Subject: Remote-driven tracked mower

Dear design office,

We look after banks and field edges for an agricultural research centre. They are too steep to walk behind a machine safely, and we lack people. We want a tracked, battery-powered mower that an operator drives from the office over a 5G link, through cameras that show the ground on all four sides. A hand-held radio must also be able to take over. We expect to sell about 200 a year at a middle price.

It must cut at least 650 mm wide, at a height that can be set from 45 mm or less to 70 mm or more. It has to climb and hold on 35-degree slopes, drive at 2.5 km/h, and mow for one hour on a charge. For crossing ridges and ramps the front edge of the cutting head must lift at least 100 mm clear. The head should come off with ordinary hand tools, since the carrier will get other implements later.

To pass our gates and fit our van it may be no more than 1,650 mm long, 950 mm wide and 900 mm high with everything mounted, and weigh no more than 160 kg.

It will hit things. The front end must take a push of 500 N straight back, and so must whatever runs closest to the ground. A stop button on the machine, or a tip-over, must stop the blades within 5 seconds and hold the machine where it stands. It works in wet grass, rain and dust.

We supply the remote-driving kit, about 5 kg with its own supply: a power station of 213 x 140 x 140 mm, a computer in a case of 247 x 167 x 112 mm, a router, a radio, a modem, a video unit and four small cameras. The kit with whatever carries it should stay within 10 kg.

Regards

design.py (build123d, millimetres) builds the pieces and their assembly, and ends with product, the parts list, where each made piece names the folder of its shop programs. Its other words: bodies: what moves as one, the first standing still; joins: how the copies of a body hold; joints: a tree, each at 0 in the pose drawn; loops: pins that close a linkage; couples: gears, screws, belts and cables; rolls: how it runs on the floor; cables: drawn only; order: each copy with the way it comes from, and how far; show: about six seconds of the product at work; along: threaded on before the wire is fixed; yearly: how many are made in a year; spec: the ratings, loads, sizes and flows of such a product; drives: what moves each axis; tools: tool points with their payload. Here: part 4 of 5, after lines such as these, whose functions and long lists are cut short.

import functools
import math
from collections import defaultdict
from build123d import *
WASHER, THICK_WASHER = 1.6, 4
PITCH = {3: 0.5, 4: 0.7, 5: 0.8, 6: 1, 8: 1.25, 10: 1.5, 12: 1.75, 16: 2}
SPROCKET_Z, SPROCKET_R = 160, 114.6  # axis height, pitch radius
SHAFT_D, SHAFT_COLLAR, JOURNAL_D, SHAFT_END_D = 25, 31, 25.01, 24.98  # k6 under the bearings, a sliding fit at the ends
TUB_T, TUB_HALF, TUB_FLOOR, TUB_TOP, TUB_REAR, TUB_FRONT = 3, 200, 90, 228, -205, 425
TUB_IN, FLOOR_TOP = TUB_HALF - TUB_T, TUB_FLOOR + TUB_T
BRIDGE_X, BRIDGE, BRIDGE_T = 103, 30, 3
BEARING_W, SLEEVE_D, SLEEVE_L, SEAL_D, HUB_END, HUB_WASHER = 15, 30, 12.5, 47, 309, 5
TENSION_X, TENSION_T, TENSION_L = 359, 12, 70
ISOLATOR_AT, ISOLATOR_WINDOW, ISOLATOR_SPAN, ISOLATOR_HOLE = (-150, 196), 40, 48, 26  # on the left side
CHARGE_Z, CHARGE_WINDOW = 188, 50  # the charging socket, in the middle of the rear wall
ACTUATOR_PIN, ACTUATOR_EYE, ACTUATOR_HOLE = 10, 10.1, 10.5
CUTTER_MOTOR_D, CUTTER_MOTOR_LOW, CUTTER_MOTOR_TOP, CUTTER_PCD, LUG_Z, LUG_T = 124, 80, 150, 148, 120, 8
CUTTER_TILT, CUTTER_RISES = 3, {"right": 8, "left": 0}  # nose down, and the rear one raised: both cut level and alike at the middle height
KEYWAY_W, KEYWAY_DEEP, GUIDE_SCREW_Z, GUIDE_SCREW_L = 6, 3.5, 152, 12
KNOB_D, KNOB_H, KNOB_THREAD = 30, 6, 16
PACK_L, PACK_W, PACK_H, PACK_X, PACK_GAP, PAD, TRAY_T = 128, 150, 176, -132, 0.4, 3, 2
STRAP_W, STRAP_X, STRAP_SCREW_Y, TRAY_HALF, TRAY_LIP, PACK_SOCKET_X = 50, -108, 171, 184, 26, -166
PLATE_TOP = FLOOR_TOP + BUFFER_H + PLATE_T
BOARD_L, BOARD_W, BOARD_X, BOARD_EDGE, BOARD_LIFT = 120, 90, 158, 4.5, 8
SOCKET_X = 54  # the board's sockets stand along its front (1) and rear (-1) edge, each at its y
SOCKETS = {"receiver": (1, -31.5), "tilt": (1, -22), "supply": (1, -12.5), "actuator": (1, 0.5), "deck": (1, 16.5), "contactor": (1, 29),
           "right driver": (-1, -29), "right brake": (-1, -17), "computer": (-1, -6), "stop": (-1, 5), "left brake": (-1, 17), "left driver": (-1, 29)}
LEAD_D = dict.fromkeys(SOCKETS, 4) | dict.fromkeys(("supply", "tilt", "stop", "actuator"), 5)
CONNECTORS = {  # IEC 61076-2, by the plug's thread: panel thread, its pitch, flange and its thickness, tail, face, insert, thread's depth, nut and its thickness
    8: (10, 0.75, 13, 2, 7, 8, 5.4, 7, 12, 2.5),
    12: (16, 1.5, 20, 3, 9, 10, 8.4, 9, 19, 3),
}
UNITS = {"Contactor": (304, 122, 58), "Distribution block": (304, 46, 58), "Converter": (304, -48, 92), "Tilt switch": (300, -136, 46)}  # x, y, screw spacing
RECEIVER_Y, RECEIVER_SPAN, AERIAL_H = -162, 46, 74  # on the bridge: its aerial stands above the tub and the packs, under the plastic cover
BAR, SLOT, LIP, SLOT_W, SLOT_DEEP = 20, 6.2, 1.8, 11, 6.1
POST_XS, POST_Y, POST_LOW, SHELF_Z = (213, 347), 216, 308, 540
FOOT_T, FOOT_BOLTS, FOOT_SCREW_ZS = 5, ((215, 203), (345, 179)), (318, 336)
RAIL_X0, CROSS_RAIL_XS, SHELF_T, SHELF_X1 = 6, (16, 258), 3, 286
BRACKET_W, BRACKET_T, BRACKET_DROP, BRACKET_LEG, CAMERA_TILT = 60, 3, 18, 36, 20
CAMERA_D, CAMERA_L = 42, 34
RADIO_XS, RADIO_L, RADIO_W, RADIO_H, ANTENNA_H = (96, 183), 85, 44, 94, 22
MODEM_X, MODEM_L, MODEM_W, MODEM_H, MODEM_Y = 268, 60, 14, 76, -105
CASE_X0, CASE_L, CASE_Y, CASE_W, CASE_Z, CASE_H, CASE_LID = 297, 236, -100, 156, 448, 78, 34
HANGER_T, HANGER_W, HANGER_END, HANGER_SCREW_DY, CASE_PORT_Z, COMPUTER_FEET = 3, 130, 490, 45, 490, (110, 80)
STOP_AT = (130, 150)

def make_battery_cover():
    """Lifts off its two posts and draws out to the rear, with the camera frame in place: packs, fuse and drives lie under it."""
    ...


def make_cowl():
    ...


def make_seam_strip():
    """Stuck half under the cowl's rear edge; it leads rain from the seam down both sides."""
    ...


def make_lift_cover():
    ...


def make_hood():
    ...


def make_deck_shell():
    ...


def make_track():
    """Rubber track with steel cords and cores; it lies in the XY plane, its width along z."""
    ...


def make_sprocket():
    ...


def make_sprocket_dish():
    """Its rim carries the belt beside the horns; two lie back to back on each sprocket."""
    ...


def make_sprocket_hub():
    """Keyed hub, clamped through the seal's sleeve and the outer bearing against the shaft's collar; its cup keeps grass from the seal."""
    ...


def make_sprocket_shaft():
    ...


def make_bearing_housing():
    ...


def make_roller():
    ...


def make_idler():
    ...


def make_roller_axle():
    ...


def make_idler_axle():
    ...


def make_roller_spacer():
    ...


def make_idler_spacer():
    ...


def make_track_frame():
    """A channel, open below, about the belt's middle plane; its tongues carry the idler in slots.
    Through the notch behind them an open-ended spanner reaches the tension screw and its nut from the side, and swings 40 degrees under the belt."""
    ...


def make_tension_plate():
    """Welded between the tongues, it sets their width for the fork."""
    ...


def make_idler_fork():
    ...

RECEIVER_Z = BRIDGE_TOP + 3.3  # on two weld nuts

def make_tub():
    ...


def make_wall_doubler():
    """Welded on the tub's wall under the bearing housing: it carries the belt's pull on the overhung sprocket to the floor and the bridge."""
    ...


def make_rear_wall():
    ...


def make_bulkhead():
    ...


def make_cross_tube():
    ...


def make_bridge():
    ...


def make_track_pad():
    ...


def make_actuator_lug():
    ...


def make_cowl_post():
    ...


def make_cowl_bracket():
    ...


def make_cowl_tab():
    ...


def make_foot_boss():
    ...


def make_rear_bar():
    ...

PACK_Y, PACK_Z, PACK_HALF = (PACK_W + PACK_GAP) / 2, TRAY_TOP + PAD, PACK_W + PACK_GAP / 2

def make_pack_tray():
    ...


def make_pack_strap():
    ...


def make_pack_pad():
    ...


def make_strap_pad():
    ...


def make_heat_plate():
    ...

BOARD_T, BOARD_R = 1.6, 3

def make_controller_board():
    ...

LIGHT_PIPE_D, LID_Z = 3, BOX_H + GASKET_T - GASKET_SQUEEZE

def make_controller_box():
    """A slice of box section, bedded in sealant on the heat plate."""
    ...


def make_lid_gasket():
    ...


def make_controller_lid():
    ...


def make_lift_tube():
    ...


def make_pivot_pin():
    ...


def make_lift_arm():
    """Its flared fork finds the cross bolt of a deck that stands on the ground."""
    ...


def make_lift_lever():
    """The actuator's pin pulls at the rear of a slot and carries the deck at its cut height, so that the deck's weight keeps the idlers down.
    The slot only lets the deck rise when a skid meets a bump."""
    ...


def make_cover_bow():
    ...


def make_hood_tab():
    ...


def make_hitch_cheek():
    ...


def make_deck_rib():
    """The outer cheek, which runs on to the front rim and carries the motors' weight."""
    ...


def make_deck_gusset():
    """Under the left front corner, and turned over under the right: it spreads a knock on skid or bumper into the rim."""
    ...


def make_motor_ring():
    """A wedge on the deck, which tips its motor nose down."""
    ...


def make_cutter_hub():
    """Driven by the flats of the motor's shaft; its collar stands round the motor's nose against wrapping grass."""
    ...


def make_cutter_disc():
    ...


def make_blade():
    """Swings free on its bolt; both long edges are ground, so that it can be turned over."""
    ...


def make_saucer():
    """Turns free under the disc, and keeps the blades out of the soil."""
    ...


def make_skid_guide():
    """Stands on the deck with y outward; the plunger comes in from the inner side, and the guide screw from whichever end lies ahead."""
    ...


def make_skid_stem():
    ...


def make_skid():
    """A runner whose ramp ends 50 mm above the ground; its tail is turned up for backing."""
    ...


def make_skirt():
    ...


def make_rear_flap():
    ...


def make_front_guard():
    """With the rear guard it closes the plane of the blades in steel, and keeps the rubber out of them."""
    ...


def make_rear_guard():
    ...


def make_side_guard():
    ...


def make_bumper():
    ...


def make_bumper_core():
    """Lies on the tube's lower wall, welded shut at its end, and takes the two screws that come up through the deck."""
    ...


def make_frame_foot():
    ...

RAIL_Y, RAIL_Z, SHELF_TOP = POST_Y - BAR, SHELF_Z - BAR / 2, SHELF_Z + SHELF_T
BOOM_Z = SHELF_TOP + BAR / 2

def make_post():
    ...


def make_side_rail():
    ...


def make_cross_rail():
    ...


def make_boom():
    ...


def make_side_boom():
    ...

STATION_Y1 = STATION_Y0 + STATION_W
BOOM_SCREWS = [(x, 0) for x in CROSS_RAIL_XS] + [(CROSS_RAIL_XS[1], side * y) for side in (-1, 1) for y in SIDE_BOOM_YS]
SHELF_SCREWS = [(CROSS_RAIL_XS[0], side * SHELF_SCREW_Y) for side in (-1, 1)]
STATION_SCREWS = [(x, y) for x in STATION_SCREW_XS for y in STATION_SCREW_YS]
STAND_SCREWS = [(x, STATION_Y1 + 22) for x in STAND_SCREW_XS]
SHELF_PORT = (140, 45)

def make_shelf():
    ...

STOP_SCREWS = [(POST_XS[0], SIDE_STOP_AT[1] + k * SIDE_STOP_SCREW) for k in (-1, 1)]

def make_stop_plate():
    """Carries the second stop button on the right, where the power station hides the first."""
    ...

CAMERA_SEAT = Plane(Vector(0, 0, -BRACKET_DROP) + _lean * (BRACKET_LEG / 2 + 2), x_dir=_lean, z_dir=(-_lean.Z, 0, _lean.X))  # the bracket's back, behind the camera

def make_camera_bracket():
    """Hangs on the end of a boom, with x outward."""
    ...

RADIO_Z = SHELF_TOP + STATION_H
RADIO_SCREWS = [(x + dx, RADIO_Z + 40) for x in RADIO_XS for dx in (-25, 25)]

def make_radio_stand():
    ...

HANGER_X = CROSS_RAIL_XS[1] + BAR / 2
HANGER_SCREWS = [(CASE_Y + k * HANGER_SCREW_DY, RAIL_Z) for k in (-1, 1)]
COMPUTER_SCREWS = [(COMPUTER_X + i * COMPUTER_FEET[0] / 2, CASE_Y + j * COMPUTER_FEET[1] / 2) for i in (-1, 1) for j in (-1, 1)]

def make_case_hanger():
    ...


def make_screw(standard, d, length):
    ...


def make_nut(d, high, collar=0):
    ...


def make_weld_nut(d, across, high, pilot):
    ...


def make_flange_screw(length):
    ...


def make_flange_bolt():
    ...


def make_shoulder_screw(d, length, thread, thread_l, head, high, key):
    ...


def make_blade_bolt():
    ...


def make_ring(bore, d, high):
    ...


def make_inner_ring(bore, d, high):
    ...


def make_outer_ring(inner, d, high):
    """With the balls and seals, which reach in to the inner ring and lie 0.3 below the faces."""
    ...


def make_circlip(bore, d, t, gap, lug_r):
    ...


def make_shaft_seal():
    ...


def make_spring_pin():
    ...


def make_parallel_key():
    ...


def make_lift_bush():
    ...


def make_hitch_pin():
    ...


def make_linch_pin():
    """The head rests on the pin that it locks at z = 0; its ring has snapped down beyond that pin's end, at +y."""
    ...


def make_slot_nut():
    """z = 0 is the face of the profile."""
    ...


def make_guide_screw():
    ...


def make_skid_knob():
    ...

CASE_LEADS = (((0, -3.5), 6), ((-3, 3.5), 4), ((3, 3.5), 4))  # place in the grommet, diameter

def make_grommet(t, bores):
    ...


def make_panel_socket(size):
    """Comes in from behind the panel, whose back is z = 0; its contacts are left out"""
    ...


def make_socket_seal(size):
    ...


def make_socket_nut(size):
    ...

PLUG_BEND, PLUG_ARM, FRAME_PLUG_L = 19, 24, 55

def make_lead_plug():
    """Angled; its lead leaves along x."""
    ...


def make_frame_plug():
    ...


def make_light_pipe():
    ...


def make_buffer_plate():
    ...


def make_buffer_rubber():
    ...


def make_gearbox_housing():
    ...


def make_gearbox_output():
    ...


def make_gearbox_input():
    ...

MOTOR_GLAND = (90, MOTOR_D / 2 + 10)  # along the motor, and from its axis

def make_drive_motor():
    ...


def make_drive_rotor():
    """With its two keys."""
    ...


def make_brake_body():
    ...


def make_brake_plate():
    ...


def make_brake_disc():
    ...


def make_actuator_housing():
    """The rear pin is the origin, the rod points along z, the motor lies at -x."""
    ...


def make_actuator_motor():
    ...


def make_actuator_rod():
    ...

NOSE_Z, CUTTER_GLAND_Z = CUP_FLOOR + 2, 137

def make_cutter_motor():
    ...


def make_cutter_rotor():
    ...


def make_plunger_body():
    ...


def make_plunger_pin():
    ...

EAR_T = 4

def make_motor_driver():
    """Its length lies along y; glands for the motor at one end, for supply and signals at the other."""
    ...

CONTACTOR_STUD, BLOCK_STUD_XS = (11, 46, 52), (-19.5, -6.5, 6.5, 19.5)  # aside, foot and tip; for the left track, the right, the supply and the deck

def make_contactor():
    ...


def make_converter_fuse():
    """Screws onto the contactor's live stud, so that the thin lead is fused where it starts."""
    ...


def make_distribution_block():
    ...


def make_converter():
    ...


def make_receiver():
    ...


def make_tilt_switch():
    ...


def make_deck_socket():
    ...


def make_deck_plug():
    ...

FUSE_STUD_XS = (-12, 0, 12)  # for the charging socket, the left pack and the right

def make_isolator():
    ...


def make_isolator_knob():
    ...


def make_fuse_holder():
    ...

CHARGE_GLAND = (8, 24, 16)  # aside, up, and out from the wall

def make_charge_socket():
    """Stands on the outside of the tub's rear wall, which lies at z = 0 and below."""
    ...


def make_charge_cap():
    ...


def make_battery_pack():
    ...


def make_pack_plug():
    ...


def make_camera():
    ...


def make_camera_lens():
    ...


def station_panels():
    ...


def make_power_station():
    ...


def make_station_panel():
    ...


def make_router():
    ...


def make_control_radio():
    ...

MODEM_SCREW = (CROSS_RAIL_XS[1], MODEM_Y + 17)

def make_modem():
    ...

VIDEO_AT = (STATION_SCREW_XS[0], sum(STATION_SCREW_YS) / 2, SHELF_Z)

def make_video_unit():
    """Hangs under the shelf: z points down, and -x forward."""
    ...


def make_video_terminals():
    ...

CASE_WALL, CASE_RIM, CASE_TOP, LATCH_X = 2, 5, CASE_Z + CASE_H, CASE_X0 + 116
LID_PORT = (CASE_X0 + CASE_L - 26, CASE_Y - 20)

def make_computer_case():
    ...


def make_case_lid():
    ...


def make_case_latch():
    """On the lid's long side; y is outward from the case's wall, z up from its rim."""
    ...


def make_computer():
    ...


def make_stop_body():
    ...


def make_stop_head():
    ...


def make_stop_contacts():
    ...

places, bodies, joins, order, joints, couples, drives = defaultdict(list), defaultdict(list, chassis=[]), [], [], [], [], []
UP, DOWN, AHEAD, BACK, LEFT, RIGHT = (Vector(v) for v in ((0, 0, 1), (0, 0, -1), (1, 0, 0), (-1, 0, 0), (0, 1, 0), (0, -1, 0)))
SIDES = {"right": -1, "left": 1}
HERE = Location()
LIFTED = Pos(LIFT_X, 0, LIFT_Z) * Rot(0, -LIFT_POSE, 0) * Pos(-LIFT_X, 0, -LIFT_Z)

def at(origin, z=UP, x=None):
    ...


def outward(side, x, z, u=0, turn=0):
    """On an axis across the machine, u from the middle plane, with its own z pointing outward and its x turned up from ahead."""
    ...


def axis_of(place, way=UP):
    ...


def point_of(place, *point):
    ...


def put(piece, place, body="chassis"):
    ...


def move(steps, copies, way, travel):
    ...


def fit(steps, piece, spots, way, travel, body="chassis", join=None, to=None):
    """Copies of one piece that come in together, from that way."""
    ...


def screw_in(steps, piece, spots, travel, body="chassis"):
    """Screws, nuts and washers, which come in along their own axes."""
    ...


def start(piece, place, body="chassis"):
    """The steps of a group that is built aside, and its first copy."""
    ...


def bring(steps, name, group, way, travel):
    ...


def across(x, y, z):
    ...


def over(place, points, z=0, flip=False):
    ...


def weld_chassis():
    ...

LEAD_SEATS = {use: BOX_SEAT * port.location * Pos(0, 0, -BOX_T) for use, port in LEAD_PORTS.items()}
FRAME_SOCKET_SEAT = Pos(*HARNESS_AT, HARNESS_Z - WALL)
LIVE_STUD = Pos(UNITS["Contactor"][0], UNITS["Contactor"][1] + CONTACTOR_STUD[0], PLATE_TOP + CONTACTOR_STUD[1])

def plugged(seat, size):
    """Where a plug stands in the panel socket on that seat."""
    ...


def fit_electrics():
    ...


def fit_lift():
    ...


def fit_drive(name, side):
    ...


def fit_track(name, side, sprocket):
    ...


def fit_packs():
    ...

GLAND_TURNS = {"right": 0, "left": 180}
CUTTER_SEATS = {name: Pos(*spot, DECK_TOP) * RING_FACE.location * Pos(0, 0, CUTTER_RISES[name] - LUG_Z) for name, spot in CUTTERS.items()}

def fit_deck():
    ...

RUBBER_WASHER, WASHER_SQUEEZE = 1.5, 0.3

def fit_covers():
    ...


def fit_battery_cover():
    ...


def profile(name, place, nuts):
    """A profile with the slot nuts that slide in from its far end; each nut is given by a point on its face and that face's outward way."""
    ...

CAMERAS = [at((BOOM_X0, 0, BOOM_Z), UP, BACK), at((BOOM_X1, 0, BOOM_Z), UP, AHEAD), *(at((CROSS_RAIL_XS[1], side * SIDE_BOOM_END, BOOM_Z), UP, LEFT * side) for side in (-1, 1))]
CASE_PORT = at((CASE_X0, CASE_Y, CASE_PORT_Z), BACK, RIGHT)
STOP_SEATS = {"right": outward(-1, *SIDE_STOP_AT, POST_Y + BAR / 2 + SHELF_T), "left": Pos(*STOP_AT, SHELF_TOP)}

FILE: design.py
def fit_frame():
    frame = []
    for k, x in enumerate(CROSS_RAIL_XS):
        nuts = [((x, y, SHELF_Z), UP) for at_x, y in BOOM_SCREWS + SHELF_SCREWS if at_x == x] + [((HANGER_X, y, z), AHEAD) for y, z in HANGER_SCREWS if k]
        bring(frame, f"cross rail {k + 1}", profile("Cross rail", at((x, 0, RAIL_Z), LEFT, AHEAD), nuts), UP, 40)
    for name, side in SIDES.items():
        way, face = LEFT * side, side * (RAIL_Y + BAR / 2)
        bring(frame, f"{name} side rail", profile("Side rail", at((0, side * RAIL_Y, RAIL_Z), AHEAD, UP), [((x, face, RAIL_Z), way) for x in POST_XS]), way, 40)
        screw_in(frame, "Flange screw M5x35", [at((x, face, RAIL_Z), way) for x in CROSS_RAIL_XS], 45)
        out = POST_Y + BAR / 2
        for k, x in enumerate(POST_XS, 1):
            nut_zs = [*FOOT_SCREW_ZS, *(z for at_x, z in STOP_SCREWS if side < 0 and at_x == x)]
            bring(frame, f"{name} post {k}", profile("Post", Pos(x, side * POST_Y, 0), [((x, side * out, z), way) for z in nut_zs]), way, 40)
        screw_in(frame, "Flange screw M5x25", [outward(side, x, RAIL_Z, out) for x in POST_XS], 35)
        fit(frame, "Frame foot", [at((0, side * (out + FOOT_T / 2) + FOOT_T / 2, 0), RIGHT, AHEAD)], way, 30)
        screw_in(frame, "Button screw M5x10", [outward(side, x, z, out + FOOT_T) for x in POST_XS for z in FOOT_SCREW_ZS], 20)
    fit(frame, "Case hanger", [HERE], AHEAD, 30)
    screw_in(frame, "Button screw M5x8", [at((HANGER_X + HANGER_T, y, z), AHEAD) for y, z in HANGER_SCREWS], 20)
    shelf = fit(frame, "Shelf", [Pos(0, 0, SHELF_Z)], UP, 30)
    screw_in(frame, "Button screw M5x8", over(HERE, SHELF_SCREWS, SHELF_TOP), 20)
    fit(frame, "Grommet", [Pos(*SHELF_PORT, SHELF_TOP)], UP, 20, join="snap", to=shelf)
    fit(frame, "Boom", [at((0, 0, BOOM_Z), AHEAD, LEFT)], UP, 40)
    for name, side in SIDES.items():
        nuts = [((*MODEM_SCREW, BOOM_Z + BAR / 2), UP)] * (side < 0)
        bring(frame, f"{name} side boom", profile("Side boom", at((CROSS_RAIL_XS[1], 0, BOOM_Z), LEFT * side, AHEAD), nuts), UP, 40)
    screw_in(frame, "Thick washer M5", over(HERE, BOOM_SCREWS, BOOM_Z + BAR / 2), 15)
    screw_in(frame, "Button screw M5x30", over(HERE, BOOM_SCREWS, BOOM_Z + BAR / 2 + 2), 45)
    fit(frame, "Stop plate", [at((0, -POST_Y - BAR / 2, 0), RIGHT, AHEAD)], RIGHT, 30)
    screw_in(frame, "Button screw M5x8", [outward(-1, x, z, POST_Y + BAR / 2 + SHELF_T) for x, z in STOP_SCREWS], 20)
    for name, stop in STOP_SEATS.items():
        button, way = f"{name} stop button", axis_of(stop)
        move(frame, [put("Stop button body", stop), put("Stop button head", stop, button)], way, 30)
        joints.append({"name": button, "type": "slide", "on": "chassis", "moves": button, "at": stop.position, "axis": -way, "range": [0, 5]})
        fit(frame, "Stop button nut", [stop * Pos(0, 0, -SHELF_T - 6)], -way, 30)
        fit(frame, "Stop button contacts", [stop], -way, 30)
    fit(frame, "Radio stand", [HERE], UP, 40)
    screw_in(frame, "Cap screw M5x16", over(HERE, STAND_SCREWS, SHELF_TOP + SHELF_T), 40)
    screw_in(frame, "Lock nut M5", over(HERE, STAND_SCREWS, SHELF_Z, True), 30)
    move(frame, [put("Power station", HERE), *(put("Station end panel", Pos(panel_box.center().X, 0, 0)) for panel_box in station_panels())], RIGHT, 170)
    screw_in(frame, "Button screw M5x12", over(HERE, STATION_SCREWS[2:], SHELF_Z, True), 30)  # into the blind inserts of its feet
    under = at(VIDEO_AT, DOWN, BACK)
    move(frame, [put("Video unit", under), put("Video terminals", under)], DOWN, 40)
    screw_in(frame, "Cap screw M5x16", over(HERE, STATION_SCREWS[:2], SHELF_Z - EAR_T, True), 22)
    for name, x in zip(("Router", "Control radio"), RADIO_XS):
        fit(frame, name, [Pos(x, STATION_Y1, RADIO_Z)], UP, 80)
    screw_in(frame, "Cap screw M4x10", [across(x, STATION_Y1 + SHELF_T, z) for x, z in RADIO_SCREWS], 20)
    group, case = start("Computer case", HERE)
    fit(group, "Case grommet", [CASE_PORT], BACK, 20)
    bring(frame, "computer case", group, AHEAD, 260)
    fit(frame, "Computer", [HERE], UP, 130)
    screw_in(frame, "Cap screw M4x12", over(HERE, COMPUTER_SCREWS, CASE_Z - HANGER_T, True), 25)
    latches = [put("Case latch", Pos(LATCH_X, CASE_Y + side * CASE_W / 2, CASE_TOP) * Rot(0, 0, 90 - 90 * side)) for side in (-1, 1)]
    move(frame, [put("Case lid", HERE), *latches], UP, 60)
    joins.extend([latch, case, "snap"] for latch in latches)
    fit(frame, "Lid grommet", [Pos(*LID_PORT, CASE_TOP + CASE_LID)], UP, 20)
    fit(frame, "Modem", [HERE], UP, 130)
    screw_in(frame, "Button screw M5x8", [Pos(*MODEM_SCREW, BOOM_Z + BAR / 2 + 3)], 90)
    for k, place in enumerate(CAMERAS, 1):
        group, bracket = start("Camera bracket", place)
        seat = place * CAMERA_SEAT.location
        move(group, [put(name, seat * Pos(0, 0, BRACKET_T)) for name in ("Camera", "Camera lens")], axis_of(seat), 20)
        screw_in(group, "Button screw M6x10", [seat * Rot(180, 0, 0)], 20)
        bring(frame, f"camera {k}", group, axis_of(place, AHEAD), 40)
        screw_in(frame, "Cap screw M5x16", [place * at((BRACKET_T, 0, 0), AHEAD)], 30)
    bring(order, "camera frame", frame, UP, 200)
    for side in (-1, 1):
        screw_in(order, "Button screw M8x20", [outward(side, x, z, POST_Y + BAR / 2 + FOOT_T) for x, z in FOOT_BOLTS], 25)
    screw_in(order, "Frame plug", [plugged(FRAME_SOCKET_SEAT, 12)], 15)


weld_chassis()
fit_electrics()
fit_lift()
sprockets = {name: fit_drive(name, side) for name, side in SIDES.items()}
for name, side in SIDES.items():
    fit_track(name, side, sprockets[name])
fit_deck()
fit_covers()
fit_frame()
fit_packs()
fit_battery_cover()


# ======================================================================== Cables

def cable(d, finish, *runs):
    """Runs are points on the chassis, or ("lift", point) as drawn level."""
    points = [("lift", point_of(LIFTED, *p[1])) if isinstance(p, tuple) and p[0] == "lift" else ("chassis", Vector(p)) for p in runs]
    through = []
    for k, (body, p) in enumerate(points):
        way = sum(((b[1] - a[1]).normalized() for a, b in zip(points[max(k - 1, 0):k + 1], points[max(k, 1):k + 2])), Vector())
        through.append([body, p, way.normalized()])
    return {"d": d, "finish": finish, "through": through}


def on_deck(*points):
    return [("lift", p) for p in points]


def camera_lead(k, side):
    """From a camera, round its bracket, to the underside of the boom."""
    seat = CAMERAS[k] * CAMERA_SEAT.location
    return [point_of(seat, 0, side * CAMERA_D / 2, 12), point_of(seat, 0, side * 36, 6), point_of(seat, -2, side * 35, -12), point_of(CAMERAS[k], -50, 0, -17)]


POWER, RETURN, SIGNAL, WHITE = "red rubber", "blue rubber", "black rubber", "white plastic"
STUD_Y, STUD_LOW, STUD_HIGH = TUB_IN - 22, ISOLATOR_AT[1] - 27, ISOLATOR_AT[1] + 27
FUSE_LINK = [(ISOLATOR_AT[0], STUD_Y, STUD_LOW), (-142, 186, 140), (-114, 191, 118), (-80, 191, 107), (-58, 189, 103), (-40, 168, 101), (-36, 130, 100), (-36, 40, 100)]  # round the strap's feet, under the drives
PLUG_Z = PLATE_TOP + BOARD_LIFT + BOARD_T + 2


def pigtail(use):
    """From a socket of the board to the back of its sealed socket in the box's wall."""
    end, y = SOCKETS[use]
    back = point_of(LEAD_SEATS[use], 0, 0, -CONNECTORS[8][4])
    x = BOARD_X + end * SOCKET_X
    return cable(2, SIGNAL, (x, y, PLUG_Z), (x + end, y, back.Z - 1), (back.X - end * 7, (y + 3 * back.Y) / 4, back.Z + 2), back)


def board_lead(use, finish, *runs):
    """From a plug on the controller's box, which points upward."""
    return cable(LEAD_D[use], finish, *(point_of(plugged(LEAD_SEATS[use], 8), PLUG_ARM + up, 0, PLUG_BEND) for up in (0, 8)), *runs)


def block_stud(k, pole):
    """On the distribution block; pole is 1 for plus and -1 for minus."""
    x, y, _ = UNITS["Distribution block"]
    return x + BLOCK_STUD_XS[k], y + pole * 11, PLATE_TOP + 36


def pack_pole(side, pole):
    """On a pack's plug; pole is 1 for plus and -1 for minus."""
    return PACK_SOCKET_X, side * PACK_Y - pole * 20, PACK_Z + PACK_H + 10


def fuse_stud(k):
    return ISOLATOR_AT[0] + FUSE_STUD_XS[k], -STUD_Y, STUD_HIGH

def motor_gland(name):
    return point_of(CUTTER_SEATS[name] * Rot(0, 0, GLAND_TURNS[name]), CUTTER_MOTOR_D / 2 + 10, 0, CUTTER_GLAND_Z)


def into_case(k):
    """Through a bore of the case's grommet."""
    return [point_of(CASE_PORT, *CASE_LEADS[k][0], out) for out in (8, -1, -16)]


HARNESS_LOW = point_of(FRAME_SOCKET_SEAT, 0, 0, -CONNECTORS[12][4])
HARNESS_HIGH = point_of(plugged(FRAME_SOCKET_SEAT, 12), 0, 0, FRAME_PLUG_L)
CHARGE_X, CHARGE_TOP = TUB_REAR - CHARGE_GLAND[2], CHARGE_Z + CHARGE_GLAND[1]

# Rails
#   36 V  two packs in parallel, 70 A each; their management boards limit the current from one into the other. Each by 16 mm2 > its own 80 A fuse > 25 mm2 > isolator, 200 A
#         their returns go straight to the distribution block. All drives at their peak draw 2 x 19 + 2 x 35 + 3 = 111 A of the 140
#   42 V  10 A from the charger: charging socket > 2.5 mm2 > 20 A fuse > both packs, ahead of the isolator
#   36 V  switched: contactor, 150 A > distribution block > 30 A fuse and 6 mm2 to each track driver (12 A rated, limited to 19 A);
#         70 A fuse and 10 mm2 to the deck plug > 40 A fuse and 4 mm2 to each cutter driver (17 A, 35 A)
#   24 V  5 A: 10 A fuse on the contactor's live stud > converter > controller board J1 > tilt switch on J13 > both stop buttons on J2 > all coils and the actuator
#   5 V   0.2 A: regulator on the board, for its processor, the receiver and the actuator's potentiometer
#   12 V  and 5 V on the frame: power station > video unit, cameras, computer, router, radio, modem
# Loads and inputs
#   track motors and their Hall sensors: track drivers, which the board sets by J4 and J5
#   track brakes, 24 V 0.62 A: switches on the board, J6 and J7
#   lift actuator, 24 V 2 A, with its own end switches: reversing relays on the board, J8; its potentiometer sets the cut height, and the cutters stop above the highest cut
#   cutter motors and their Hall sensors: cutter drivers, which the board sets by J9 through the deck plug; they brake the rotors when that signal drops
#   contactor coil on J3 and blade brake coil on J9, 24 V 0.15 A each: one switch, which drops when the processor's watchdog resets it
#   either stop button, tilt switch, watchdog or loss of supply: the contactor opens, the track brakes close, and the blade brake's relays fall back and
#         lay 0.15 ohm across each cutter motor, which stops its 0.02 kg m2 from 3000 rpm within 3 s
#   receiver: J10, which overrides the computer on J11; four cameras: video unit > computer > modem and router
# The frame's plug carries the stop circuit's two cores and the computer's three. The stop buttons lie in series: the right one's return is spliced at the left one
# Motor, brake, signal and camera leads are sheathed, with all their cores. Ties hold the leads to bridge, posts and booms, and are not drawn
cables = [
    cable(8, POWER, pack_pole(-1, 1), (-164, -135, 284), (-152, -166, 270), (-141, -STUD_Y, 246), fuse_stud(2)),
    cable(8, POWER, pack_pole(1, 1), (-174, 15, 284), (-188, -50, 284), (-186, -122, 283), (-170, -164, 270), (-154, -STUD_Y, 246), fuse_stud(1)),
    cable(8, RETURN, pack_pole(-1, -1), (-158, -36, 286), (-130, -8, 288), (-50, 24, 286), (30, 48, 258), (103, 52, 240), (200, 48, 226), (290, 40, 192), block_stud(2, -1)),
    cable(8, RETURN, pack_pole(1, -1), (-156, 118, 286), (-125, 122, 288), (-55, 92, 286), (30, 66, 260), (103, 66, 240), (200, 60, 230), (300, 46, 204), block_stud(3, -1)),
    cable(5, POWER, (CHARGE_X, -CHARGE_GLAND[0], CHARGE_TOP), (CHARGE_X, -14, 230), (-216, -50, 244), (-210, -130, 246), (-194, -166, 246), (-170, -STUD_Y, 241), fuse_stud(0)),
    cable(5, RETURN, (CHARGE_X, CHARGE_GLAND[0], CHARGE_TOP), (CHARGE_X, 14, 230), (-216, 50, 246), (-210, 130, 256), (-186, 164, 260), (-110, 168, 262), (-20, 160, 254), (103, 148, 240), (220, 96, 232), (300, 52, 214), (322, 38, 184), block_stud(3, -1)),
    cable(10, POWER, *((x, -y, z) for x, y, z in FUSE_LINK), *FUSE_LINK[::-1]),
    cable(10, POWER, (ISOLATOR_AT[0], STUD_Y, STUD_HIGH), (-140, 186, 246), (-108, 191, 253), (-60, 190, 250), (0, 180, 241), (103, 172, 235), (220, 170, 226), (280, 166, 200), (301, 156, 170), point_of(LIVE_STUD, 0, 6, -3)),
    cable(10, POWER, (304, 111, 166), (305, 103, 188), (307, 84, 196), (309, 64, 180), block_stud(2, 1)),
    cable(6, POWER, block_stud(0, 1), (283, 68, 172), (277, 92, 166), (270, 108, 142), (250, 114, 132)),
    cable(6, RETURN, block_stud(0, -1), (281, 48, 180), (276, 100, 186), (272, 144, 168), (267, 159, 141), (250, 162, 132)),
    cable(6, POWER, block_stud(1, 1), (293, 42, 184), (282, -40, 194), (272, -140, 171), (267, -159, 141), (250, -162, 132)),
    cable(6, RETURN, block_stud(1, -1), (296, 20, 174), (292, -40, 178), (278, -95, 160), (268, -111, 139), (250, -114, 132)),
    cable(4, POWER, point_of(LIVE_STUD, 0, 0, 18), (310, 130, 196), (328, 90, 210), (332, 10, 186), (324, -18, 162), (320, -22, 144)),
    cable(4, RETURN, block_stud(3, -1), (322, 27, 170), (316, 2, 176), (310, -18, 163), (309, -22, 144)),
    *map(pigtail, SOCKETS),
    board_lead("supply", POWER, (262, -11, 181), (276, -16, 180), (285, -21, 164), (287, -24, 144)),
    board_lead("contactor", SIGNAL, (257, 55, 181), (260, 70, 178), (263, 80, 156), (265, 88, 132), (272, 100, 122), (286, 110, 122)),
    board_lead("tilt", POWER, (262, -38, 183), (266, -60, 180), (266, -76, 156), (266, -90, 130), (270, -114, 121), (286, -128, 121)),
    board_lead("receiver", SIGNAL, (250, -56, 188), (226, -96, 210), (170, -154, 230), (BRIDGE_X + 22, RECEIVER_Y, RECEIVER_Z + 8)),
    *(cable(8, SIGNAL, (94, side * 162, 132), (72, side * 160, 140), (62, side * 148, 172), (56, side * 118, 218), (32, side * 96, 244), (8, side * 90, 238), (0, side * MOTOR_GLAND[0], SPROCKET_Z + MOTOR_GLAND[1])) for side in (-1, 1)),
    *(board_lead(f"{name} driver", SIGNAL, (60, side * 56, 181), (60, side * 74, 180), (61, side * 90, 158), (70, side * 108, 136), (94, side * 114, 132)) for name, side in SIDES.items()),
    *(board_lead(f"{name} brake", POWER, (56, side * 31, 182), (44, side * 38, 189), (30, side * 44, 184)) for name, side in SIDES.items()),
    board_lead("actuator", SIGNAL, (248, 6, 184), (228, 2, 190), (194, 0, 190), (174, 0, 204), (179, 0, 223), (199, 0, 228)),
    cable(7, POWER, block_stud(3, 1), (318, 72, 176), (322, 103, 191), (338, 113.6, 191.5), (358, 113.6, 191.5), (400, 114, 208), *on_deck((470, 110, 216), (528, 65, 198), (563, 22, 160), (610, 5, 138), (673, 3.6, 136))),
    cable(7, RETURN, block_stud(3, -1), (314, 52, 178), (318, 94, 191), (338, 106.4, 191.5), (358, 106.4, 191.5), (400, 107, 208), *on_deck((468, 103, 216), (523, 59, 198), (558, 16, 160), (610, -2, 138), (673, -3.6, 136))),
    board_lead("deck", SIGNAL, (258, 36, 188), (270, 72, 206), (296, 104, 206), (324, 110, 188), (338, 110, 185.5), (358, 110, 185.5), (400, 110, 202), *on_deck((468, 106, 210), (523, 62, 193), (558, 19, 155), (610, 1, 132), (673, 0, 130))),
    cable(9, SIGNAL, *on_deck((735, 14, 152), (730, 32, 178), (712, 75, 186), (684, 112, 168), (680, 130, 142), (694, 136, 131), (712, 136, 130))),
    cable(9, SIGNAL, *on_deck((757, -14, 134), (820, -22, 138), (872, -40, 160), (898, -72, 170), (912, -98, 154), (926, -113, 135), (947, -116, 130))),
    cable(8, SIGNAL, *on_deck((868, 184, 130), (884, 183, 132), (903, 176, 141), motor_gland("left"))),
    cable(8, SIGNAL, *on_deck((947, -164, 130), (934, -166, 133), (920, -171, 141), motor_gland("right"))),
    cable(8, SIGNAL, *on_deck((868, 136, 130), (886, 128, 137), (896, 102, 158), (897, 68, 163), (896, 40, 146), (905, 27, 133), (922, 24, 130))),  # the motors' phases, to the blade brake
    cable(8, SIGNAL, *on_deck((1103, -116, 130), (1122, -111, 132), (1134, -90, 139), (1134, -62, 141), (1122, -34, 135), (1100, -25, 130), (1078, -24, 130))),
    cable(4, SIGNAL, *on_deck((757, 10, 126), (820, 6, 122), (880, -18, 125), (922, -24, 130))),
    board_lead("computer", SIGNAL, (61, -13, 204), (78, -38, 242), (140, -62, 254), (216, -72, 262), (247, -73, 290), HARNESS_LOW + RIGHT * 2),
    board_lead("stop", POWER, (61, 4, 204), (80, -28, 242), (142, -54, 252), (216, -64, 260), (247, -67, 290), HARNESS_LOW + LEFT * 2),
    cable(6, SIGNAL, HARNESS_HIGH, (250, -71, 410), (252, -88, 458), (268, -99, 483), *into_case(0), (350, -100, 487)),
    cable(4, POWER, HARNESS_HIGH, (246, -64, 412), (215, 10, 456), (190, 120, 490), (149, STOP_AT[1], 503)),
    cable(4, POWER, (111, STOP_AT[1], 503), (78, 150, 506), (40, 138, 512), (20, 104, 514), (16, 50, 514), (16, -90, 514), (18, -146, 512), (40, -180, 504), (84, -189, 494), (122, -190, 483), point_of(STOP_SEATS["right"], -19, 0, -40)),  # under the rear cross rail, from one stop button to the other
    cable(3, SIGNAL, *camera_lead(0, 1), (-140, 0, 540), (-100, -8, 530), (-50, -50, 500), (0, -98, 478), (40, -110, 472)),
    cable(3, SIGNAL, *camera_lead(1, 1), (480, 0, 538), (320, 0, 537), (280, 0, 516), (240, -5, 508), (180, -70, 496), (146, -100, 494)),
    cable(3, SIGNAL, *camera_lead(2, -1), (246, -240, 524), (236, -205, 510), (215, -165, 498), (146, -145, 500)),
    cable(3, SIGNAL, *camera_lead(3, 1), (246, 240, 524), (236, 200, 510), (215, 60, 500), (180, -80, 482), (146, -112, 478)),
    cable(4, SIGNAL, (146, -135, 468), (200, -128, 462), (245, -110, 484), (268, -104, 493), *into_case(2), (350, -112, 494)),
    cable(4, SIGNAL, (132, STATION_Y1, 610), (134, 0, 608), (137, 40, 585), (137, 45, 555), (137, 45, 528), (132, 20, 498), (122, -50, 490), (120, -87, 490)),
    cable(4, SIGNAL, (148, STATION_Y1, 610), (146, 0, 608), (143, 40, 585), (143, 45, 555), (143, 45, 528), (165, 20, 498), (235, -80, 492), (266, -96, 493), *into_case(1), (350, -88, 494)),
    cable(4, SIGNAL, (90, -96, 785), (82, -112, 785), (52, -114, 778), (42, -95, 745), (42, -62, 705), (46, -44, 665), (78, -36, 622), (105, -46, 612), (110, STATION_Y1, 610)),
    cable(4, WHITE, (225.5, -82, 735), (250, -82, 730), (267, -84, 698), (258, -96, 668), (258, MODEM_Y, 639)),
    cable(4, WHITE, (480, -108, 488), (498, -114, 496), (*LID_PORT, 525), (*LID_PORT, 548), (*LID_PORT, 564), (494, -120, 584), (450, -118, 592), (385, -112, 574), (335, -106, 570), (298, MODEM_Y, 578)),
]


# ======================================================================== The product

def copies(piece, shape):
    return [shape.moved(place) for place in places[piece]]


if __name__ == "__main__":
    assembly = Compound(children=[
        *copies("Tub", make_tub()),  # Tub
        *copies("Rear wall", make_rear_wall()),  # Rear wall
        *copies("Bulkhead", make_bulkhead()),  # Bulkhead
        *copies("Wall doubler", make_wall_doubler()),  # Wall doubler
        *copies("Cross tube", make_cross_tube()),  # Cross tube
        *copies("Track pad", make_track_pad()),  # Track pad
        *copies("Bridge", make_bridge()),  # Bridge
        *copies("Actuator lug", make_actuator_lug()),  # Actuator lug
        *copies("Cowl post", make_cowl_post()),  # Cowl post
        *copies("Foot boss", make_foot_boss()),  # Foot boss
        *copies("Cowl bracket", make_cowl_bracket()),  # Cowl bracket
        *copies("Rear bar", make_rear_bar()),  # Rear bar
        *copies("Track frame", make_track_frame()),  # Track frame
        *copies("Tension plate", make_tension_plate()),  # Tension plate
        *copies("Lift tube", make_lift_tube()),  # Lift tube
        *copies("Lift lever", make_lift_lever()),  # Lift lever
        *copies("Lift arm", make_lift_arm()),  # Lift arm
        *copies("Cover bow", make_cover_bow()),  # Cover bow
        *copies("Cowl tab", make_cowl_tab()),  # Cowl tab
        *copies("Bumper core", make_bumper_core()),  # Bumper core
        *copies("Cutter disc", make_cutter_disc()),  # Cutter disc
        *copies("Bumper", make_bumper()),  # Bumper
        *copies("Idler fork", make_idler_fork()),  # Idler fork
        *copies("Sprocket dish", make_sprocket_dish()),  # Sprocket dish
        *copies("Sprocket", make_sprocket()),  # Sprocket
        *copies("Sprocket hub", make_sprocket_hub()),  # Sprocket hub
        *copies("Sprocket shaft", make_sprocket_shaft()),  # Sprocket shaft
        *copies("Roller axle", make_roller_axle()),  # Roller axle
        *copies("Idler axle", make_idler_axle()),  # Idler axle
        *copies("Cutter hub", make_cutter_hub()),  # Cutter hub
        *copies("Pivot pin", make_pivot_pin()),  # Pivot pin
        *copies("Roller spacer", make_roller_spacer()),  # Roller spacer
        *copies("Idler spacer", make_idler_spacer()),  # Idler spacer
        *copies("Pack tray", make_pack_tray()),  # Pack tray
        *copies("Pack strap", make_pack_strap()),  # Pack strap
        *copies("Front guard", make_front_guard()),  # Front guard
        *copies("Rear guard", make_rear_guard()),  # Rear guard
        *copies("Skid stem", make_skid_stem()),  # Skid stem
        *copies("Bearing housing", make_bearing_housing()),  # Bearing housing
        *copies("Heat plate", make_heat_plate()),  # Heat plate
        *copies("Roller", make_roller()),  # Roller
        *copies("Saucer", make_saucer()),  # Saucer
        *copies("Skid", make_skid()),  # Skid
        *copies("Side guard", make_side_guard()),  # Side guard
        *copies("Idler", make_idler()),  # Idler
        *copies("Deck shell", make_deck_shell()),  # Deck shell
        *copies("Motor ring", make_motor_ring()),  # Motor ring
        *copies("Hitch cheek", make_hitch_cheek()),  # Hitch cheek
        *copies("Deck rib", make_deck_rib()),  # Deck rib
        *copies("Deck gusset", make_deck_gusset()),  # Deck gusset
        *copies("Hood tab", make_hood_tab()),  # Hood tab
        *copies("Skid guide", make_skid_guide()),  # Skid guide
        *copies("Blade", make_blade()),  # Blade
        *copies("Skirt", make_skirt()),  # Skirt
        *copies("Rear flap", make_rear_flap()),  # Rear flap
        *copies("Pack pad", make_pack_pad()),  # Pack pad
        *copies("Strap pad", make_strap_pad()),  # Strap pad
        *copies("Lid gasket", make_lid_gasket()),  # Lid gasket
        *copies("Battery cover", make_battery_cover()),  # Battery cover
        *copies("Cowl", make_cowl()),  # Cowl
        *copies("Lift cover", make_lift_cover()),  # Lift cover
        *copies("Hood", make_hood()),  # Hood
        *copies("Controller lid", make_controller_lid()),  # Controller lid
        *copies("Frame foot", make_frame_foot()),  # Frame foot
        *copies("Shelf", make_shelf()),  # Shelf
        *copies("Camera bracket", make_camera_bracket()),  # Camera bracket
        *copies("Radio stand", make_radio_stand()),  # Radio stand
        *copies("Case hanger", make_case_hanger()),  # Case hanger
        *copies("Stop plate", make_stop_plate()),  # Stop plate
        *copies("Controller box", make_controller_box()),  # Controller box
        *copies("Post", make_post()),  # Post
        *copies("Side rail", make_side_rail()),  # Side rail
        *copies("Cross rail", make_cross_rail()),  # Cross rail
        *copies("Boom", make_boom()),  # Boom
        *copies("Side boom", make_side_boom()),  # Side boom
        *copies("Controller board", make_controller_board()),  # Controller board
        *copies("Button screw M5x8", make_screw("ISO7380", 5, 8)),  # Button screw M5x8
        *copies("Button screw M5x10", make_screw("ISO7380", 5, 10)),  # Button screw M5x10
        *copies("Button screw M5x12", make_screw("ISO7380", 5, 12)),  # Button screw M5x12
        *copies("Button screw M5x30", make_screw("ISO7380", 5, 30)),  # Button screw M5x30
        *copies("Button screw M6x10", make_screw("ISO7380", 6, 10)),  # Button screw M6x10
        *copies("Button screw M6x12", make_screw("ISO7380", 6, 12)),  # Button screw M6x12
        *copies("Button screw M6x16", make_screw("ISO7380", 6, 16)),  # Button screw M6x16
        *copies("Button screw M6x20", make_screw("ISO7380", 6, 20)),  # Button screw M6x20
        *copies("Button screw M6x30", make_screw("ISO7380", 6, 30)),  # Button screw M6x30
        *copies("Button screw M8x20", make_screw("ISO7380", 8, 20)),  # Button screw M8x20
        *copies("Cap screw M3x16", make_screw("ISO4762", 3, 16)),  # Cap screw M3x16
        *copies("Cap screw M4x10", make_screw("ISO4762", 4, 10)),  # Cap screw M4x10
        *copies("Cap screw M4x12", make_screw("ISO4762", 4, 12)),  # Cap screw M4x12
        *copies("Cap screw M4x40", make_screw("ISO4762", 4, 40)),  # Cap screw M4x40
        *copies("Cap screw M4x50", make_screw("ISO4762", 4, 50)),  # Cap screw M4x50
        *copies("Cap screw M5x10", make_screw("ISO4762", 5, 10)),  # Cap screw M5x10
        *copies("Cap screw M5x16", make_screw("ISO4762", 5, 16)),  # Cap screw M5x16
        *copies("Cap screw M6x16", make_screw("ISO4762", 6, 16)),  # Cap screw M6x16
        *copies("Cap screw M8x12", make_screw("ISO4762", 8, 12)),  # Cap screw M8x12
        *copies("Cap screw M8x16", make_screw("ISO4762", 8, 16)),  # Cap screw M8x16
        *copies("Cap screw M8x20", make_screw("ISO4762", 8, 20)),  # Cap screw M8x20
        *copies("Cap screw M8x25", make_screw("ISO4762", 8, 25)),  # Cap screw M8x25
        *copies("Cap screw M8x30", make_screw("ISO4762", 8, 30)),  # Cap screw M8x30
        *copies("Hex bolt M8x25", make_screw("ISO4017", 8, 25)),  # Hex bolt M8x25
        *copies("Hex bolt M10x45", make_screw("ISO4017", 10, 45)),  # Hex bolt M10x45
        *copies("Hex bolt M12x25", make_screw("ISO4017", 12, 25)),  # Hex bolt M12x25
        *copies("Tension screw", make_screw("ISO4017", 12, TENSION_L)),  # Tension screw
        *copies("Lock nut M5", make_nut(5, 4.7, 1.5)),  # Lock nut M5
        *copies("Lock nut M6", make_nut(6, 5.2, 1.8)),  # Lock nut M6
        *copies("Lock nut M8", make_nut(8, 6.8, 2.4)),  # Lock nut M8
        *copies("Lock nut M10", make_nut(10, 8.4, 3)),  # Lock nut M10
        *copies("Thin nut M12", make_nut(12, 6)),  # Thin nut M12
        *copies("Bearing 6205 inner ring", make_inner_ring(25, 33.6, 15)),  # Bearing 6205 inner ring
        *copies("Bearing 6205 outer ring", make_outer_ring(33.6, 52, 15)),  # Bearing 6205 outer ring
        *copies("Bearing 6202 inner ring", make_inner_ring(15, 21.4, 11)),  # Bearing 6202 inner ring
        *copies("Bearing 6202 outer ring", make_outer_ring(21.4, 35, 11)),  # Bearing 6202 outer ring
        *copies("Bearing 6004 inner ring", make_inner_ring(20, 27, 12)),  # Bearing 6004 inner ring
        *copies("Bearing 6004 outer ring", make_outer_ring(27, 42, 12)),  # Bearing 6004 outer ring
        *copies("Flange bolt M8x20", make_flange_bolt()),  # Flange bolt M8x20
        *copies("Actuator bolt", make_shoulder_screw(ACTUATOR_PIN, 30, 8, 13, 16, 7, 5)),  # Actuator bolt
        *copies("Flange screw M5x25", make_flange_screw(25)),  # Flange screw M5x25
        *copies("Flange screw M5x35", make_flange_screw(35)),  # Flange screw M5x35
        *copies("Weld nut M5", make_weld_nut(5, 10, 4, 0.7)),  # Weld nut M5
        *copies("Weld nut M8", make_weld_nut(8, 14, 6.5, 0.9)),  # Weld nut M8
        *copies("Stop pin", make_spring_pin()),  # Stop pin
        *copies("Guide screw", make_guide_screw()),  # Guide screw
        *copies("Skid knob", make_skid_knob()),  # Skid knob
        *copies("Motor spacer", make_ring(8.4, 16, CUTTER_RISES["right"])),  # Motor spacer
        *copies("Hitch bolt", make_shoulder_screw(12, 20, 10, 16, 18, 8, 6)),  # Hitch bolt
        *copies("Blade bolt", make_blade_bolt()),  # Blade bolt
        *copies("Thick washer M12", make_ring(13, 35, HUB_WASHER)),  # Thick washer M12
        *copies("Thick washer M10", make_ring(10.5, 25, THICK_WASHER)),  # Thick washer M10
        *copies("Large washer M6", make_ring(6.4, 18, WASHER)),  # Large washer M6
        *copies("Thick washer M5", make_ring(5.3, 15, 2)),  # Thick washer M5
        *copies("Rubber washer", make_ring(5.2, 13, RUBBER_WASHER)),  # Rubber washer
        *copies("Board spacer", make_ring(3.2, 6, BOARD_LIFT)),  # Board spacer
        *copies("Bore circlip 52", make_circlip(47, 55, 2, 7.6, 22.8)),  # Bore circlip 52
        *copies("Bore circlip 42", make_circlip(37.5, 44.5, 1.75, 7.1, 18)),  # Bore circlip 42
        *copies("Seal sleeve", make_inner_ring(SHAFT_D, SLEEVE_D, SLEEVE_L)),  # Seal sleeve
        *copies("Shaft seal", make_shaft_seal()),  # Shaft seal
        *copies("Parallel key", make_parallel_key()),  # Parallel key
        *copies("Lift bush", make_lift_bush()),  # Lift bush
        *copies("Hitch pin", make_hitch_pin()),  # Hitch pin
        *copies("Linch pin", make_linch_pin()),  # Linch pin
        *copies("Slot nut", make_slot_nut()),  # Slot nut
        *copies("Grommet", make_grommet(TUB_T, [((0, 0), 15)])),  # Grommet
        *copies("Case grommet", make_grommet(CASE_WALL, CASE_LEADS)),  # Case grommet
        *copies("Lid grommet", make_grommet(CASE_WALL, [((0, 0), 4)])),  # Lid grommet
        *copies("Seam strip", make_seam_strip()),  # Seam strip
        *copies("Light pipe", make_light_pipe()),  # Light pipe
        *copies("Lead socket 4", make_panel_socket(8)),  # Lead socket 4
        *copies("Lead socket 8", make_panel_socket(8)),  # Lead socket 8
        *copies("Lead socket seal", make_socket_seal(8)),  # Lead socket seal
        *copies("Lead socket nut", make_socket_nut(8)),  # Lead socket nut
        *copies("Lead plug 4", make_lead_plug()),  # Lead plug 4
        *copies("Lead plug 8", make_lead_plug()),  # Lead plug 8
        *copies("Frame socket", make_panel_socket(12)),  # Frame socket
        *copies("Frame socket seal", make_socket_seal(12)),  # Frame socket seal
        *copies("Frame socket nut", make_socket_nut(12)),  # Frame socket nut
        *copies("Frame plug", make_frame_plug()),  # Frame plug
        *copies("Lid spacer", make_ring(4.3, 8, LID_Z)),  # Lid spacer
        *copies("Buffer plate", make_buffer_plate()),  # Buffer plate
        *copies("Buffer rubber", make_buffer_rubber()),  # Buffer rubber
        *copies("Track", make_track()),  # Track
        *copies("Gearbox housing", make_gearbox_housing()),  # Gearbox housing
        *copies("Gearbox output", make_gearbox_output()),  # Gearbox output
        *copies("Gearbox input", make_gearbox_input()),  # Gearbox input
        *copies("Drive motor", make_drive_motor()),  # Drive motor
        *copies("Drive rotor", make_drive_rotor()),  # Drive rotor
        *copies("Brake body", make_brake_body()),  # Brake body
        *copies("Brake plate", make_brake_plate()),  # Brake plate
        *copies("Brake disc", make_brake_disc()),  # Brake disc
        *copies("Actuator housing", make_actuator_housing()),  # Actuator housing
        *copies("Actuator motor", make_actuator_motor()),  # Actuator motor
        *copies("Actuator rod", make_actuator_rod()),  # Actuator rod
        *copies("Cutter motor", make_cutter_motor()),  # Cutter motor
        *copies("Cutter rotor", make_cutter_rotor()),  # Cutter rotor
        *copies("Plunger body", make_plunger_body()),  # Plunger body
        *copies("Plunger pin", make_plunger_pin()),  # Plunger pin
        *copies("Track driver", make_motor_driver()),  # Track driver
        *copies("Cutter driver", make_motor_driver()),  # Cutter driver
        *copies("Blade brake", make_motor_driver()),  # Blade brake
        *copies("Contactor", make_contactor()),  # Contactor
        *copies("Converter fuse", make_converter_fuse()),  # Converter fuse
        *copies("Distribution block", make_distribution_block()),  # Distribution block
        *copies("Converter", make_converter()),  # Converter
        *copies("Receiver", make_receiver()),  # Receiver
        *copies("Tilt switch", make_tilt_switch()),  # Tilt switch
        *copies("Isolator", make_isolator()),  # Isolator
        *copies("Isolator knob", make_isolator_knob()),  # Isolator knob
        *copies("Fuse holder", make_fuse_holder()),  # Fuse holder
        *copies("Charge socket", make_charge_socket()),  # Charge socket
        *copies("Charge cap", make_charge_cap()),  # Charge cap
        *copies("Battery pack", make_battery_pack()),  # Battery pack
        *copies("Pack plug", make_pack_plug()),  # Pack plug
        *copies("Deck socket", make_deck_socket()),  # Deck socket
        *copies("Deck plug", make_deck_plug()),  # Deck plug
        *copies("Camera", make_camera()),  # Camera
        *copies("Camera lens", make_camera_lens()),  # Camera lens
        *copies("Power station", make_power_station()),  # Power station
        *copies("Station end panel", make_station_panel()),  # Station end panel
        *copies("Router", make_router()),  # Router
        *copies("Control radio", make_control_radio()),  # Control radio
        *copies("Modem", make_modem()),  # Modem
        *copies("Video unit", make_video_unit()),  # Video unit
        *copies("Video terminals", make_video_terminals()),  # Video terminals
        *copies("Computer case", make_computer_case()),  # Computer case
        *copies("Case lid", make_case_lid()),  # Case lid
        *copies("Case latch", make_case_latch()),  # Case latch
        *copies("Computer", make_computer()),  # Computer
        *copies("Stop button body", make_stop_body()),  # Stop button body
        *copies("Stop button head", make_stop_head()),  # Stop button head
        *copies("Stop button nut", make_ring(22, 29, 6)),  # Stop button nut
        *copies("Stop button contacts", make_stop_contacts()),  # Stop button contacts
    ])


def made(material, finish, *names):
    return {name: {"folder": name.lower().replace(" ", "_"), "material": material, "finish": finish} for name in names}


def bought(sold_as, material, finish, grams, threads=None, **more):
    return {"bought": sold_as, "material": material, "finish": finish, "grams": grams, **({"threads": threads} if threads else {}), **more}


def male(d, z0, z1, pitch=None, y=0):
    return [{"male": True, "d": d, "pitch": pitch or PITCH[d], "from": [0, y, z0], "to": [0, y, z1]}]


def female(d, spots, z0, z1, pitch=None):
    return [{"male": False, "d": d, "pitch": pitch or PITCH[d], "from": [x, y, z0], "to": [x, y, z1]} for x, y in spots]


def socket_threads(size):
    thread, pitch, _, _, _, face, _, deep, *_ = CONNECTORS[size]
    return male(thread, 0, face, pitch) + female(size, [(0, 0)], face - deep, face, 1)


def nut_thread(size):
    thread, pitch, *_, high = CONNECTORS[size]
    return female(thread, [(0, 0)], 0, high, pitch)


def plug_thread(size):
    return male(size, 0, CONNECTORS[size][7] - 0.5, 1)


BUFFER = "rubber buffer mount 20 x 15 M6, two studs 18 mm"
GEARBOX = "planetary gearbox 50:1, two stages, 100 N m, hollow output 25 with keyway, sealed"
DRIVE_MOTOR = "brushless motor 36 V 400 W, 2900 rpm, 1.33 N m, 2.5 N m peak, Hall sensors, rear shaft for a brake"
BRAKE = "spring-applied brake 2 N m, 24 V, bore 10, 76 x 32"
LIFT_ACTUATOR = "electric linear actuator 24 V 2 A, 2000 N, 5 mm/s, stroke 35, metal eyes 10, self-locking, static load 4000 N, with end switches and potentiometer"
CUTTER_MOTOR = "brushless mower blade motor 36 V 550 W, 3000 rpm, 1.75 N m, Hall sensors, sealed bearings, short-circuit proof"
PLUNGER = "index plunger M16x1.5, pin 8, travel 8, no rest position"
ISOLATOR = "battery isolator switch 48 V 200 A"
CHARGE_SOCKET = "sealed surface socket for the charger, two poles 60 V 20 A, with cap"
FRAME_SOCKET = "sealed M12 panel socket with leads, A-coded, 5 poles, 60 V 4 A, with its nut"
CAMERA = "sealed wide-angle camera 12 V 1.5 W"
STATION = "portable power station 240 Wh, 12 V and 5 V outputs, lithium-ion with protection board and thermistor"
VIDEO = "four-camera video unit 12 V 6 W"
CASE_COVER = "snap-on lid with two latches for a plastic case 236 x 156"
STOP = "sealed emergency stop button, 22 mm, mushroom head 40, twist release, NC contact 24 V 6 A"
WALL_UNIT_THREADS = [(k * ISOLATOR_SPAN / 2, 0) for k in (-1, 1)]
RADIO_THREADS = [{"male": False, "d": 4, "pitch": PITCH[4], "from": [x - RADIO_XS[0], 0, z - RADIO_Z], "to": [x - RADIO_XS[0], -10, z - RADIO_Z]} for x, z in RADIO_SCREWS[:2]]


def travel(right, left, cutters, **more):
    turn = math.degrees(1 / SPROCKET_R)
    return {"roll": (right + left) / 2, "right drive": right * turn, "left drive": left * turn, "right cutter": -360 * cutters, "left cutter": -360 * cutters, **more}


product = {
    "name": "Tracked remote-driven mower with 5G camera frame",
    "yearly": 200,
    "pieces": {
        **made("mild steel S235", "black paint", "Tub", "Rear wall", "Bulkhead", "Wall doubler", "Cross tube", "Track pad", "Bridge", "Actuator lug", "Cowl post", "Foot boss", "Cowl bracket", "Rear bar", "Track frame", "Tension plate", "Lift tube", "Lift lever", "Lift arm", "Cover bow", "Cowl tab", "Bumper core", "Cutter disc", "Front guard", "Rear guard"),
        **made("structural steel S355", "black paint", "Bumper"),
        **made("structural steel S355", "zinc steel", "Idler fork", "Skid"),
        **made("steel DC01", "black paint", "Sprocket dish"),
        **made("wear steel 450 HB", "black paint", "Sprocket"),
        **made("steel C45", "blackened steel", "Sprocket hub"),
        **made("steel C45", "steel", "Sprocket shaft"),
        **made("steel C45", "zinc steel", "Roller axle", "Idler axle", "Cutter hub", "Pivot pin"),
        **made("mild steel S235", "zinc steel", "Roller spacer", "Idler spacer", "Pack strap", "Skid stem"),
        **made("aluminium 6061-T6", "aluminium", "Bearing housing", "Heat plate"),
        **made("aluminium 6061-T6", "black anodised aluminium", "Roller"),
        **made("aluminium 6061-T6", "#3d4a52 anodised aluminium", "Idler"),
        **made("acetal (POM)", "black plastic", "Saucer", "Side guard"),
        **made("steel DC01", "white paint", "Deck shell"),
        **made("mild steel S235", "white paint", "Motor ring", "Hitch cheek", "Deck rib", "Deck gusset", "Hood tab"),
        **made("aluminium 6061-T6", "white paint", "Skid guide"),
        **made("wear steel 450 HB", "blackened steel", "Blade"),
        **made("rubber EPDM", "black rubber", "Skirt", "Rear flap", "Pack pad"),
        **made("foam", "black rubber", "Strap pad", "Lid gasket"),
        **made("ASA", "white plastic", "Battery cover", "Cowl", "Lift cover", "Hood"),
        **made("aluminium 5052-H32", "aluminium", "Pack tray", "Controller lid", "Frame foot", "Shelf", "Camera bracket", "Radio stand", "Case hanger", "Stop plate"),
        **made("aluminium 6063-T6", "aluminium", "Controller box", "Post", "Side rail", "Cross rail", "Boom", "Side boom"),
        **made("FR4", "green plastic", "Controller board"),
        "Button screw M5x8": {"bought": "ISO7380 M5x8", "finish": "zinc steel"},
        "Button screw M5x10": {"bought": "ISO7380 M5x10", "finish": "zinc steel"},
        "Button screw M5x12": {"bought": "ISO7380 M5x12", "finish": "zinc steel"},
        "Button screw M5x30": {"bought": "ISO7380 M5x30", "finish": "zinc steel"},
        "Button screw M6x10": {"bought": "ISO7380 M6x10", "finish": "zinc steel"},
        "Button screw M6x12": {"bought": "ISO7380 M6x12", "finish": "zinc steel"},
        "Button screw M6x16": {"bought": "ISO7380 M6x16", "finish": "zinc steel"},
        "Button screw M6x20": {"bought": "ISO7380 M6x20", "finish": "zinc steel"},
        "Button screw M6x30": {"bought": "ISO7380 M6x30", "finish": "zinc steel"},
        "Button screw M8x20": {"bought": "ISO7380 M8x20", "finish": "zinc steel"},
        "Cap screw M3x16": {"bought": "ISO4762 M3x16", "finish": "zinc steel"},
        "Cap screw M4x10": {"bought": "ISO4762 M4x10", "finish": "zinc steel"},
        "Cap screw M4x12": {"bought": "ISO4762 M4x12", "finish": "zinc steel"},
        "Cap screw M4x40": {"bought": "ISO4762 M4x40", "finish": "zinc steel"},
        "Cap screw M4x50": {"bought": "ISO4762 M4x50", "finish": "zinc steel"},
        "Cap screw M5x10": {"bought": "ISO4762 M5x10", "finish": "zinc steel"},
        "Cap screw M5x16": {"bought": "ISO4762 M5x16", "finish": "zinc steel"},
        "Cap screw M6x16": {"bought": "ISO4762 M6x16", "finish": "zinc steel"},
        "Cap screw M8x12": {"bought": "ISO4762 M8x12", "finish": "zinc steel"},
        "Cap screw M8x16": {"bought": "ISO4762 M8x16", "finish": "zinc steel"},
        "Cap screw M8x20": {"bought": "ISO4762 M8x20", "finish": "zinc steel"},
        "Cap screw M8x25": {"bought": "ISO4762 M8x25", "finish": "zinc steel"},
        "Cap screw M8x30": {"bought": "ISO4762 M8x30", "finish": "zinc steel"},
        "Hex bolt M8x25": {"bought": "ISO4017 M8x25", "finish": "zinc steel"},
        "Hex bolt M10x45": {"bought": "ISO4017 M10x45", "finish": "zinc steel"},
        "Hex bolt M12x25": {"bought": "ISO4017 M12x25", "finish": "zinc steel"},
        "Tension screw": {"bought": "ISO4017 M12x70", "finish": "zinc steel"},
        "Lock nut M5": {"bought": "ISO7040 M5"},
        "Lock nut M6": {"bought": "ISO7040 M6"},
        "Lock nut M8": {"bought": "ISO7040 M8"},
        "Lock nut M10": {"bought": "ISO7040 M10"},
        "Thin nut M12": {"bought": "ISO4035 M12"},
        "Bearing 6205 inner ring": bought("BEARING 6205 2RS", "bearing steel", "steel", 40),
        "Bearing 6205 outer ring": bought("BEARING 6205 2RS", "bearing steel", "steel", 88),
        "Bearing 6202 inner ring": bought("BEARING 6202 2RS", "bearing steel", "steel", 14),
        "Bearing 6202 outer ring": bought("BEARING 6202 2RS", "bearing steel", "steel", 31),
        "Bearing 6004 inner ring": bought("BEARING 6004 2RS", "bearing steel", "steel", 22),
        "Bearing 6004 outer ring": bought("BEARING 6004 2RS", "bearing steel", "steel", 47),
        "Flange bolt M8x20": bought("hex flange bolt M8 x 20, class 8.8, zinc plated, DIN 6921", "steel", "zinc steel", 17, male(8, -2.5, -20)),
        "Actuator bolt": bought("shoulder screw 10 x 30, M8, ISO 7379, 12.9", "steel", "blackened steel", 33, male(8, 0, -13)),
        "Flange screw M5x25": bought("flanged button head screw ISO 7380-2 M5 x 25", "steel", "zinc steel", 4.6, male(5, -1, -25)),
        "Flange screw M5x35": bought("flanged button head screw ISO 7380-2 M5 x 35", "steel", "zinc steel", 5.8, male(5, -1, -35)),
        "Weld nut M5": bought("hexagon weld nut DIN 929 M5", "steel", "steel", 1.7, female(5, [(0, 0)], -0.7, 3.3)),
        "Weld nut M8": bought("hexagon weld nut DIN 929 M8", "steel", "steel", 5.3, female(8, [(0, 0)], -0.9, 5.6)),
        "Stop pin": bought("slotted spring pin ISO 8752 5 x 40, heavy duty", "spring steel", "blackened steel", 4),
        "Guide screw": bought("set screw with dog point ISO 4028 M8 x 12", "stainless steel", "steel", 3, male(8, 0, 4 - GUIDE_SCREW_L)),
        "Skid knob": bought("knurled thumb screw DIN 653 M8 x 16, head 30 x 6", "steel", "zinc steel", 38, male(8, 0, -KNOB_THREAD)),
        "Motor spacer": bought("steel spacer sleeve 8.4 x 16 x 8", "steel", "zinc steel", 9),
        "Hitch bolt": bought("shoulder screw 12 x 20, M10, ISO 7379, 12.9", "steel", "blackened steel", 40, male(10, 0, -16)),
        "Blade bolt": bought("mower blade shoulder bolt 12 x 3.5, M8 x 16, class 10.9", "steel", "zinc steel", 20, male(8, 0, -16)),
        "Thick washer M12": bought("hardened thick washer DIN 6340 M12", "steel", "zinc steel", 32),
        "Thick washer M10": bought("thick washer DIN 7349 M10", "steel", "zinc steel", 12),
        "Large washer M6": bought("large washer ISO 7093 M6 x 18", "steel", "zinc steel", 3),
        "Thick washer M5": bought("thick washer DIN 7349 M5", "steel", "zinc steel", 2.4),
        "Rubber washer": bought("rubber washer 5 x 13 x 1.5, EPDM", "rubber EPDM", "light grey rubber", 0.2),
        "Board spacer": bought("nylon spacer sleeve M3 x 8", "PA6", "white plastic", 0.2),
        "Bore circlip 52": bought("bore circlip DIN 472 52 x 2, groove 55 x 2.15", "spring steel", "blackened steel", 9),
